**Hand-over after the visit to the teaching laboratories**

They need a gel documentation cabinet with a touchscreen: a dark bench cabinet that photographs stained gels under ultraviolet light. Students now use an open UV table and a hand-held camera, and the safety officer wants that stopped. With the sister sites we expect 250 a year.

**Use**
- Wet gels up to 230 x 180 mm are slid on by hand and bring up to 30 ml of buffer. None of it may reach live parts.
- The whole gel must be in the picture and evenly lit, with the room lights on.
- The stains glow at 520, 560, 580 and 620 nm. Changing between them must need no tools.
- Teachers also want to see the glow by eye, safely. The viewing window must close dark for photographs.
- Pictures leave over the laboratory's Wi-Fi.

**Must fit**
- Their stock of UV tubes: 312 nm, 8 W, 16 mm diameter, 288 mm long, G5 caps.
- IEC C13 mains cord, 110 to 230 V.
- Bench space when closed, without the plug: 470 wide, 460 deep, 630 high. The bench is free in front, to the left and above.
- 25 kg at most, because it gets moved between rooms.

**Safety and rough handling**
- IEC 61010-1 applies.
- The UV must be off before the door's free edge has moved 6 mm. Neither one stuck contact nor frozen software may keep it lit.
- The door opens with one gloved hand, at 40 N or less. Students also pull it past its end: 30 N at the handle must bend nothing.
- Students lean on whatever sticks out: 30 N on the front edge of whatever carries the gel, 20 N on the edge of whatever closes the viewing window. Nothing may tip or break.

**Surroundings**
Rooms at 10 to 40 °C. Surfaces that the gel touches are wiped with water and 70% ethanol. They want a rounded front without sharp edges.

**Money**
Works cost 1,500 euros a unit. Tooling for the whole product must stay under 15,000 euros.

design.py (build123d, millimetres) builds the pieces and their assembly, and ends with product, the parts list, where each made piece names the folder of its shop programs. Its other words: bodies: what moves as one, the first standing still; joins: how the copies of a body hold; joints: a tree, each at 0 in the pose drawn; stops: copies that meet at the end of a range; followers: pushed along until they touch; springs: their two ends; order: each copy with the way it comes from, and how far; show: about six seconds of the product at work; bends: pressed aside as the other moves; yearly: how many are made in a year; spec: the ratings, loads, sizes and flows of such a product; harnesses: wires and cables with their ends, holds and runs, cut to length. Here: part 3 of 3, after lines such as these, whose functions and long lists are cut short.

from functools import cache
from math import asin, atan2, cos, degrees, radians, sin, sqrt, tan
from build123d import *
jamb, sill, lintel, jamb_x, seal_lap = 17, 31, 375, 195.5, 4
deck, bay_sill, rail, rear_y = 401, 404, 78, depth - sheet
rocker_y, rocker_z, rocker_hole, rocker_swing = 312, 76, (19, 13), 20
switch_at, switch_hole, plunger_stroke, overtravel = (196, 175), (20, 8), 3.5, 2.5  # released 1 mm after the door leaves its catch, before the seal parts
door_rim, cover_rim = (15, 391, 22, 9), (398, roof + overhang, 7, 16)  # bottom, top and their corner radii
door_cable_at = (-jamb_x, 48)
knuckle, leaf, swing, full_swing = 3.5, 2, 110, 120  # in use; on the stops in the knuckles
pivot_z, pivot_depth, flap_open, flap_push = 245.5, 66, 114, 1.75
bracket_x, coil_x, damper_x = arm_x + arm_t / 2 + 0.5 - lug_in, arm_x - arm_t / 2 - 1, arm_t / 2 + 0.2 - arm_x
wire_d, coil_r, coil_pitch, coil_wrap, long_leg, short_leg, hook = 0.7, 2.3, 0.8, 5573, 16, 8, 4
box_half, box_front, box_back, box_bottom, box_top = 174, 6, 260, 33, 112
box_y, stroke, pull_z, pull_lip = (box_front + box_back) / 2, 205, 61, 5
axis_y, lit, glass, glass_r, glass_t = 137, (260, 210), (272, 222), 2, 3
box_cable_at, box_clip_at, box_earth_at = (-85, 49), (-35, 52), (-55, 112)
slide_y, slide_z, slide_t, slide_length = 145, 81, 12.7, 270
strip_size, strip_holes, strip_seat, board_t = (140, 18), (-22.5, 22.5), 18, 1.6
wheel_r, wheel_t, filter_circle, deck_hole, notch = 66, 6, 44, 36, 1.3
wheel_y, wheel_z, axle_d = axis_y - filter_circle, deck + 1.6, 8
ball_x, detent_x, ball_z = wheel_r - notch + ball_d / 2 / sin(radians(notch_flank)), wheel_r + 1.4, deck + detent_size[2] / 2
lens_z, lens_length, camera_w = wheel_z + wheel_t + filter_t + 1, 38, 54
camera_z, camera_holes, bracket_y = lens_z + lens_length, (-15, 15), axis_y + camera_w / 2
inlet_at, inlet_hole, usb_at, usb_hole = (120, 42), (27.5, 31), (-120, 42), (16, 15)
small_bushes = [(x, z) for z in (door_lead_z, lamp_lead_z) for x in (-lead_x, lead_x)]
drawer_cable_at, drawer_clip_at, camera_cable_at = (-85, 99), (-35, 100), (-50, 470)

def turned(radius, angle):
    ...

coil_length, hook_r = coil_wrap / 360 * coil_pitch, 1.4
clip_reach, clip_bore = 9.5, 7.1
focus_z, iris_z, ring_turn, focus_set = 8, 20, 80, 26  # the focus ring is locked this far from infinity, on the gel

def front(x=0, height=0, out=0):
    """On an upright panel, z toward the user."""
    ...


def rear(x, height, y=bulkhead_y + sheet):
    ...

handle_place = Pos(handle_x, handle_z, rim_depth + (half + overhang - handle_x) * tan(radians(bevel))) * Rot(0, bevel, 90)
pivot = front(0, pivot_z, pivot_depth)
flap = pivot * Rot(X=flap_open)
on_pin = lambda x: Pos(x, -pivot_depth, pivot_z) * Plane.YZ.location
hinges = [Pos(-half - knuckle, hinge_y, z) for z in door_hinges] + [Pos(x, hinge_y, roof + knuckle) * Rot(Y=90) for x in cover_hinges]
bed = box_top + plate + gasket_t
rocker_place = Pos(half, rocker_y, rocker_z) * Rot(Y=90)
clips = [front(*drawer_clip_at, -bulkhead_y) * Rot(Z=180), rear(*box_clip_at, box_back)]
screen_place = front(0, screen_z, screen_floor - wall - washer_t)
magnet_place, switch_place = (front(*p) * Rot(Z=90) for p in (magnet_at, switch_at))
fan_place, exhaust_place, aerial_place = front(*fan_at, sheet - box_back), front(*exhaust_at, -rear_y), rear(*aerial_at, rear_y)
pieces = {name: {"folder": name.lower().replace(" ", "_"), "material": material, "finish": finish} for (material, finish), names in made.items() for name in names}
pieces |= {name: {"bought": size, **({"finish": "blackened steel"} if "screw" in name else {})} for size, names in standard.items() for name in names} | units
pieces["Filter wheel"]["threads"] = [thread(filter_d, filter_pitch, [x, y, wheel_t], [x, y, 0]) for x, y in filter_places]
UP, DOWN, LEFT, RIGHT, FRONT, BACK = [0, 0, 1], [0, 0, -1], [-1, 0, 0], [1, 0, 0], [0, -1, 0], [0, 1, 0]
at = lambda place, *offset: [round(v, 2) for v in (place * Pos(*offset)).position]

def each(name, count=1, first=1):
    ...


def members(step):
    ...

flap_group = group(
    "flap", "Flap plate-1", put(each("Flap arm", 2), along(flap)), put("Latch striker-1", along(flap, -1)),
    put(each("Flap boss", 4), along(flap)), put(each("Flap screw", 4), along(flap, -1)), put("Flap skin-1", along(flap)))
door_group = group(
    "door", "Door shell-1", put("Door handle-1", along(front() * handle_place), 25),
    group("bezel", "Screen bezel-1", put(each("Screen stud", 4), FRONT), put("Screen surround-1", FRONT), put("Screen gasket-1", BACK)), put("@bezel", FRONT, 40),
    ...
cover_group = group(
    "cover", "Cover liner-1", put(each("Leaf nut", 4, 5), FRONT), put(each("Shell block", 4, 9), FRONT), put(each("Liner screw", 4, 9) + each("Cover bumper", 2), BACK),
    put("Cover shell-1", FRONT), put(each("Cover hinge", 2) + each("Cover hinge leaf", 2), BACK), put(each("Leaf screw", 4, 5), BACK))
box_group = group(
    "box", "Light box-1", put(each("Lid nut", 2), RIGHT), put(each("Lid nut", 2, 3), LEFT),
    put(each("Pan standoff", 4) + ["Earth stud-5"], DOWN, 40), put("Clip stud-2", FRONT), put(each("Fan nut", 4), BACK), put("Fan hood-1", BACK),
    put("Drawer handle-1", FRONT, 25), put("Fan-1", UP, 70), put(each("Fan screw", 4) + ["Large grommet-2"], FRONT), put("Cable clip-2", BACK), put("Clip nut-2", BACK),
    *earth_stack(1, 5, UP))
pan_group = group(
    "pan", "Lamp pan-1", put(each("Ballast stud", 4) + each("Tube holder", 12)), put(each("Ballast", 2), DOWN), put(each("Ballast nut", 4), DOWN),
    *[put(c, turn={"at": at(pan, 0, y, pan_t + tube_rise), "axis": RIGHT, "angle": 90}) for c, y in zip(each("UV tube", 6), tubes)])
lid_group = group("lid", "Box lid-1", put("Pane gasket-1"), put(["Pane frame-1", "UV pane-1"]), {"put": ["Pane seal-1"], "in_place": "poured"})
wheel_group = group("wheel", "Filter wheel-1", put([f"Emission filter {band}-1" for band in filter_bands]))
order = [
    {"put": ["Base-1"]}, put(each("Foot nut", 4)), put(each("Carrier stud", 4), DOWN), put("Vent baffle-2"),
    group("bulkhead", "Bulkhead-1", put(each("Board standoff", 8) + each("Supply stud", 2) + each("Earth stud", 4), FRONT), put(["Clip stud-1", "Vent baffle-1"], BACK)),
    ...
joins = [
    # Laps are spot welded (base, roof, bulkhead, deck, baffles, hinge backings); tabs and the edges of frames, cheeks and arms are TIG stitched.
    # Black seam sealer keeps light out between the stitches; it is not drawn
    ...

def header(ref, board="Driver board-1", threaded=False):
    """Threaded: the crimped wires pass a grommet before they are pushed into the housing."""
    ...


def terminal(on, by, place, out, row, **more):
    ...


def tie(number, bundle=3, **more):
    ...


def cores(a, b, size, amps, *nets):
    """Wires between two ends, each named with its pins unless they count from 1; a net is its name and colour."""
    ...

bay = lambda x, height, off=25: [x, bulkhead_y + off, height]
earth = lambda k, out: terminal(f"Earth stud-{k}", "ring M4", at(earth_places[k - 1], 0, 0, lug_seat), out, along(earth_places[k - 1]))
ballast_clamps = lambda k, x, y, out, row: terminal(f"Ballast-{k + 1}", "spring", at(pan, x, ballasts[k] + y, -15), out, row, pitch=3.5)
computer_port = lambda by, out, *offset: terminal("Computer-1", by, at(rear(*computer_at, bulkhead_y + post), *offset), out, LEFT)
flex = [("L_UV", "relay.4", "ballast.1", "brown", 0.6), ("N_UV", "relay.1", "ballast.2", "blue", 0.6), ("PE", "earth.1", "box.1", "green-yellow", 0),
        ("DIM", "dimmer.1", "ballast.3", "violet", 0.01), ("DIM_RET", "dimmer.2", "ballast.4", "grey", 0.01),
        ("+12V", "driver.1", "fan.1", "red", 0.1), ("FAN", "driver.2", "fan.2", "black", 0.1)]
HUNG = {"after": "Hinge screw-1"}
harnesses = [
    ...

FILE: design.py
    {"name": "Drawer", "after": "@box",
     "ends": {"relay": header("J10", threaded=True), "dimmer": header("J12", threaded=True), "driver": header("J6", threaded=True), "earth": earth(2, DOWN),
              "outer": {"by": "strip", "at": bay(drawer_cable_at[0] - 11, drawer_cable_at[1] - 2, 12), "along": [-1, 1, 0]},
              "inner": {"by": "strip", "at": at(rear(*box_cable_at, box_back), 10, 0, -11), "along": [-1, -1, 0], "body": "drawer"},
              "ballast": ballast_clamps(1, -60, 18, BACK, LEFT), "box": earth(5, RIGHT), "fan": terminal("Fan-1", "lead", at(fan_place, 10, -20, 5), DOWN, LEFT, pitch=2.5)},
     "holds": {"bay": tie(4, 6), **{name: {"by": f"Cable clip-{k + 1}", "at": at(clips[k], 0, -clip_reach, clip_bore / 2 + 1), "along": RIGHT} for k, name in enumerate(["fixed", "moving"])}},
     "runs": [{"via": ["relay", 195, bay(88, 200, 33), bay(90, 150, 24), bay(55, 105, 18), "bay"], "cover": "sleeve"},
              ["dimmer", 150, bay(45, 120), "bay"], ["earth", 110, bay(25, 45, 10), "bay"], ["bay", 125, bay(-100, 80), "outer"],
              {"via": ["driver", 145, bay(-25, 165, 32), bay(-85, 130), "outer"], "cover": "sleeve"},
              # The loop between the clips is dressed upward, so that it swings clear of the floor
              ["outer", 71, bay(*drawer_cable_at, 0.6), "fixed", 400, bay(105, 120, -8), bay(143, 85, -15), bay(105, 48, -22),
               "moving", 68, at(rear(*box_cable_at, box_back - 0.6)), "inner"],
              # Service loops: the lamp pan lifts right out, and the earth core has the most slack
              {"via": ["inner", 240, [-95, 230, 52], [10, 240, 52], [25, 230, 48], [10, 222, 44], "ballast"], "cover": "ties"},
              ["inner", 260, [-75, 244, 58], [55, 250, 58], [70, 250, 48], [55, 250, 38], "box"], {"via": ["inner", 35, "fan"], "cover": "sleeve"}],
     "cables": [{"kind": "7x0.5 PUR flex cable 300/500 V", "d": clip_bore, "from": "outer", "to": "inner",
                 "cores": [[net, str(k), str(k), colour, amps] for k, (net, _, _, colour, amps) in enumerate(flex, 1)]}],
     "wires": [[net, end, f"{strip}.{k}", f"0.5 mm2 flex {colour}", amps] for k, (net, *ends, colour, amps) in enumerate(flex, 1) for end, strip in zip(ends, ("outer", "inner"))]},
    # Tied to the bare liner and plugged through the hatch; once the door hangs, its tail is led along the wall above the slide
    {"name": "Screen", "after": "Tie mount-17",
     "ends": {"driver": header("J3", threaded=True) | HUNG,
              "screen": terminal("Touchscreen-1", "JST PH 5", at(screen_place, -30, -34, -board_t - 5), BACK, RIGHT, after="Pivot screw-1")},
     "holds": {"board": tie(7, **HUNG), "wall": tie(12, **HUNG), "jamb": tie(14, **HUNG), "hinge": tie(17), "liner": tie(16)},
     "runs": [["driver", 85, "board"], ["hinge", 100, "liner", 75, "screen"],
              {"via": ["board", 185, bay(*small_bushes[0], 6), bay(*small_bushes[0], -4), "wall", 155, "jamb", 220, [-jamb_x, 35, 110], [-jamb_x, 45, 60],
                       *[at(rear(*door_cable_at, y)) for y in (8, -10)], "hinge"], "cover": "braid"}],
     "wires": cores("driver 1 3 4 5", "screen 1 3 4 5", "AWG26 flex", 0.2, "GND black", "TX0 yellow", "RX0 white", "+5V red")},
    {"name": "Service port", "after": "Earth nut-1", "holds": {"bay": tie(6, 4)}, "runs": [["a", 150, "bay", 100, "b"]],
     "ends": {"a": terminal("USB socket-1", "lead", at(rear(*usb_at, rear_y), 0, usb_hole[1] / 2, -14), UP, LEFT), "b": computer_port("USB-C", DOWN, 20, -28, 3.2)},
     "cables": [{"kind": "USB cable", "d": 4, "from": "a", "to": "b", "amps": 0.1}]},
    {"name": "Aerial", "after": "Earth nut-1", "holds": {"low": tie(1, 1.4), "high": tie(9, 1.4)}, "runs": [["a", 75, "low", 165, "high", 85, "b"]],
     "ends": {"a": terminal("Aerial-1", "lead", at(aerial_place, 0, 0, -8), FRONT, LEFT), "b": computer_port("U.FL", BACK, 38, -8, 2.8) | {"exit": LEFT, "row": UP}},
     "cables": [{"kind": "coax", "d": 1.4, "from": "a", "to": "b"}]},
    {"name": "Exhaust fan", "after": "Exhaust nut-1", "runs": [["a", 220, bay(10, 260, 28), bay(35, 320, 15), "b"]],
     "ends": {"a": header("J11") | {"after": "@panel"}, "b": terminal("Exhaust fan-1", "lead", at(exhaust_place, 0, -40, 7), DOWN, LEFT, pitch=1.5)},
     "wires": cores("a", "b", "AWG26", 0.2, "+12V red", "GND black")},
    {"name": "Camera", "after": "Stand screw-1", "runs": [["a", 300, bay(*camera_cable_at, -8), bay(*camera_cable_at, 2), "b"]],
     "ends": {"a": terminal("Camera-1", "USB-C", [0, axis_y, camera_z + 30], UP, LEFT), "b": computer_port("USB-A", UP, -20, 28, 5.3)},
     "cables": [{"kind": "USB cable", "d": 3.5, "from": "a", "to": "b", "amps": 0.2}]},
]

# ---- Motion and use


def joint(name, kind, on, place, axis, travel=None, **more):
    return {"name": name, "type": kind, "on": on, "moves": name, "at": place, "axis": axis, **({"range": [0, travel]} if travel else {}), **more}


def stop(name, value, *between):
    return {"joint": name, "at": value, "between": between}


def act(name, moves, grip, place, by, *curve):
    return {"act": name, "joint": moves, "from": curve[0][0], "to": curve[-1][0], "grip": grip, "at": place, "hold": "Base-1", "by": by, "curve": curve,
            "source": "estimated from the weights, the springs and the usual forces of the bought units"}


flap_pushed, focus_range = flap_open + flap_push, [-focus_set, ring_turn - focus_set]
door_grip, drawer_grip = ("Door handle-1", at(front() * handle_place)), ("Drawer handle-1", at(front(0, pull_z, -box_front)))
flap_grip, flap_loads = ("Flap skin-1", at(flap, 0, 90, 5.8)), ["Right flap spring-1", "a bought push-push latch", "the bought damper's oil"]
door_loads, drawer_loads = ["Door magnet-1", "less the rebound of foam and plunger", "friction of the bought torque hinges"], ["the bought slides' detent and grease"]
acts = [
    act("switch on", "rocker", "Rocker-1", at(rocker_place, 5, 0, 5.5), ["the bought switch's toggle spring"], (0, 1), (8, 4.5), (11, 0), (rocker_swing, -1)),
    act("lift cover", "cover", "Cover shell-1", at(front(0, cover_rim[0] + 2, 30)), ["friction of the bought torque hinges"], (0, 3.2), (45, 4.6), (swing, 5)),
    act("choose filter", "wheel", "Filter wheel-1", at(Pos(0, wheel_y, wheel_z), *turned(wheel_r - 3, -45), wheel_t),
        ["the bought spring plunger", ["Deck seal-1", "Filter wheel-1"]], (0, 260), (1, 320), (3, 70), (87, 70), (89, -100), (90, 0)),
    act("set iris", "iris", "Iris ring-1", [0, axis_y - 17.5, lens_z + iris_z + 4], ["grease"], (0, 25), (ring_turn, 25)),
    act("lower cover", "cover", "Cover shell-1", at(front(0, cover_rim[0] + 2, 30)), ["friction of the bought torque hinges"], (swing, 1), (45, 1.4), (0, 2.8)),
    act("door open", "door", *door_grip, door_loads, (0, 25), (0.3, 8), (1, 1.5), (swing, 1.5)),
    act("drawer out", "drawer", *drawer_grip, drawer_loads, (0, 3), (3, 14), (8, 3), (stroke, 4)),
    act("lift gel on and off", "gel", "Gel-1", [0, axis_y, bed + glass_t + 2.5], ["suction"], (0, 0.8), (2, 0.35), (60, 0.35)),
    act("drawer in", "drawer", *drawer_grip, drawer_loads, (stroke, 3), (10, 3), (5, 12), (0, 0)),
    act("door shut", "door", *door_grip, door_loads, (swing, 1.5), (1, 1.5), (0, -25)),
    act("release flap", "flap", *flap_grip, flap_loads, (flap_open, 3), (flap_pushed, 7)),
    act("shut flap", "flap", *flap_grip, flap_loads, (0, 1.5), (25, 1.7), (110, 0.7), (flap_pushed, 7)),
]
product = {
    "name": "Gel documentation cabinet with touchscreen", "yearly": 250, "pieces": pieces, "joins": joins, "order": order, "harnesses": harnesses,
    "bodies": {
        "cabinet": ["Base-1"],
        "door": [c for c in members(door_group) if c not in members(flap_group) + each("Door hinge", 2) + ["Damper rotor-1"]],
        "flap": members(flap_group) + ["Damper rotor-1"],
        "cover": [c for c in members(cover_group) if c not in each("Cover hinge", 2)],
        "drawer": members(box_group) + members(pan_group) + members(lid_group) + each("Slide runner", 2)
                  + each("Runner screw", 4) + each("Pan screw", 4) + each("Lid screw", 4) + each("Lid lock washer", 4),
        "wheel": members(wheel_group), "ball": ["Detent ball-1"], "iris": ["Iris ring-1"], "focus": ["Focus ring-1"],
        "rocker": ["Rocker-1"], "plunger": ["Switch plunger-1"], "gel": ["Gel-1"],
    },
    "joints": [
        joint("door", "hinge", "cabinet", at(hinges[0]), DOWN, full_swing, holds_by=["Door magnet-1", "Door liner-1"]),
        joint("flap", "hinge", "door", at(pivot), LEFT, flap_pushed, holds_by=["Latch jaws-1", "Latch striker-1"]),
        joint("cover", "hinge", "cabinet", at(hinges[2]), LEFT, full_swing, holds_by=["Cover hinge-1", "Cover hinge leaf-1"]),
        joint("drawer", "slide", "cabinet", [0, slide_y, slide_z], FRONT, stroke, after={"door": swing}, holds_by=["Slide rail-1", "Slide runner-1"]),
        # The cover is lifted only to reach wheel and iris; it shuts at any setting
        joint("wheel", "hinge", "cabinet", [0, wheel_y, wheel_z], UP, holds_by=["Detent ball-1", "Filter wheel-1"], after={"cover": 90}),
        joint("ball", "slide", "cabinet", [ball_x, wheel_y, ball_z], RIGHT, 1.1),
        joint("iris", "hinge", "cabinet", [0, axis_y, lens_z], DOWN, ring_turn, holds_by=["Lens-1", "Iris ring-1"], after={"cover": 90}),
        joint("focus", "hinge", "cabinet", [0, axis_y, lens_z], DOWN, range=focus_range, holds_by=["Lens-1", "Focus ring-1"], after={"cover": 90}),
        joint("rocker", "hinge", "cabinet", at(rocker_place), BACK, rocker_swing, holds_by=["Power switch-1", "Rocker-1"]),
        joint("plunger", "slide", "cabinet", at(switch_place), FRONT, range=[-overtravel, plunger_stroke - overtravel]),
        joint("gel", "slide", "drawer", [0, axis_y, bed + glass_t], UP, 60, loose=True, after={"door": swing, "drawer": stroke}),
    ],
    "stops": [
        stop("door", 0, "Door liner-1", "Door magnet-1"), stop("door", full_swing, "Door hinge leaf-1", "Door hinge-1"),
        stop("flap", 0, "Flap arm-1", "Pivot bracket-1"), stop("flap", flap_pushed, "Flap plate-1", "Push latch-1"),
        stop("cover", 0, "Cover bumper-1", "Front frame-1"), stop("cover", full_swing, "Cover hinge leaf-1", "Cover hinge-1"),
        *[stop("drawer", v, "Slide runner-1", "Slide rail-1") for v in (0, stroke)], *[stop("iris", v, "Iris ring-1", "Lens-1") for v in (0, ring_turn)],
        *[stop("rocker", v, "Rocker-1", "Power switch-1") for v in (0, rocker_swing)], *[stop("focus", v, "Focus ring-1", "Lens-1") for v in focus_range],
    ],
    "followers": [{"joint": "ball", "between": ["Detent ball-1", "Filter wheel-1"], "toward": -1},
                  {"joint": "plunger", "between": ["Switch plunger-1", "Door liner-1"], "toward": 1}],
    "spec": {"size": [410, None, 570], "grams": 25000, "volts": 230, "watts": 90, "mates": [["Camera-1", "C-mount female"], ["Lens-1", "C-mount male"]],
             "wetted": ["UV pane-1", "Pane seal-1", "Pane frame-1"], "meets": ["water", "ethanol"], "range_c": [10, 40], "acts": acts},
    "bends": [["Latch jaws-1", "Latch striker-1"]],
    "springs": [{"copy": "Right flap spring-1", "from": ["door", at(on_pin(coil_x) * Rot(Z=coil_wrap), -long_leg, coil_r, -coil_length)],
                 "to": ["flap", at(on_pin(coil_x), short_leg + hook_r, coil_r, hook)]}],
    "show": [{"move": {"flap": flap_open}, "seconds": 0.8}, {"move": {"door": swing}, "seconds": 1.2}, {"move": {"drawer": stroke, "cover": 90}, "seconds": 1},
             {"move": {"wheel": 90}, "seconds": 0.5}, {"move": {"drawer": 0, "cover": 0}, "seconds": 1}, {"move": {"door": 0}, "seconds": 1},
             {"move": {"flap": 0}, "seconds": 0.6}, {"light": True, "seconds": 1}],
}
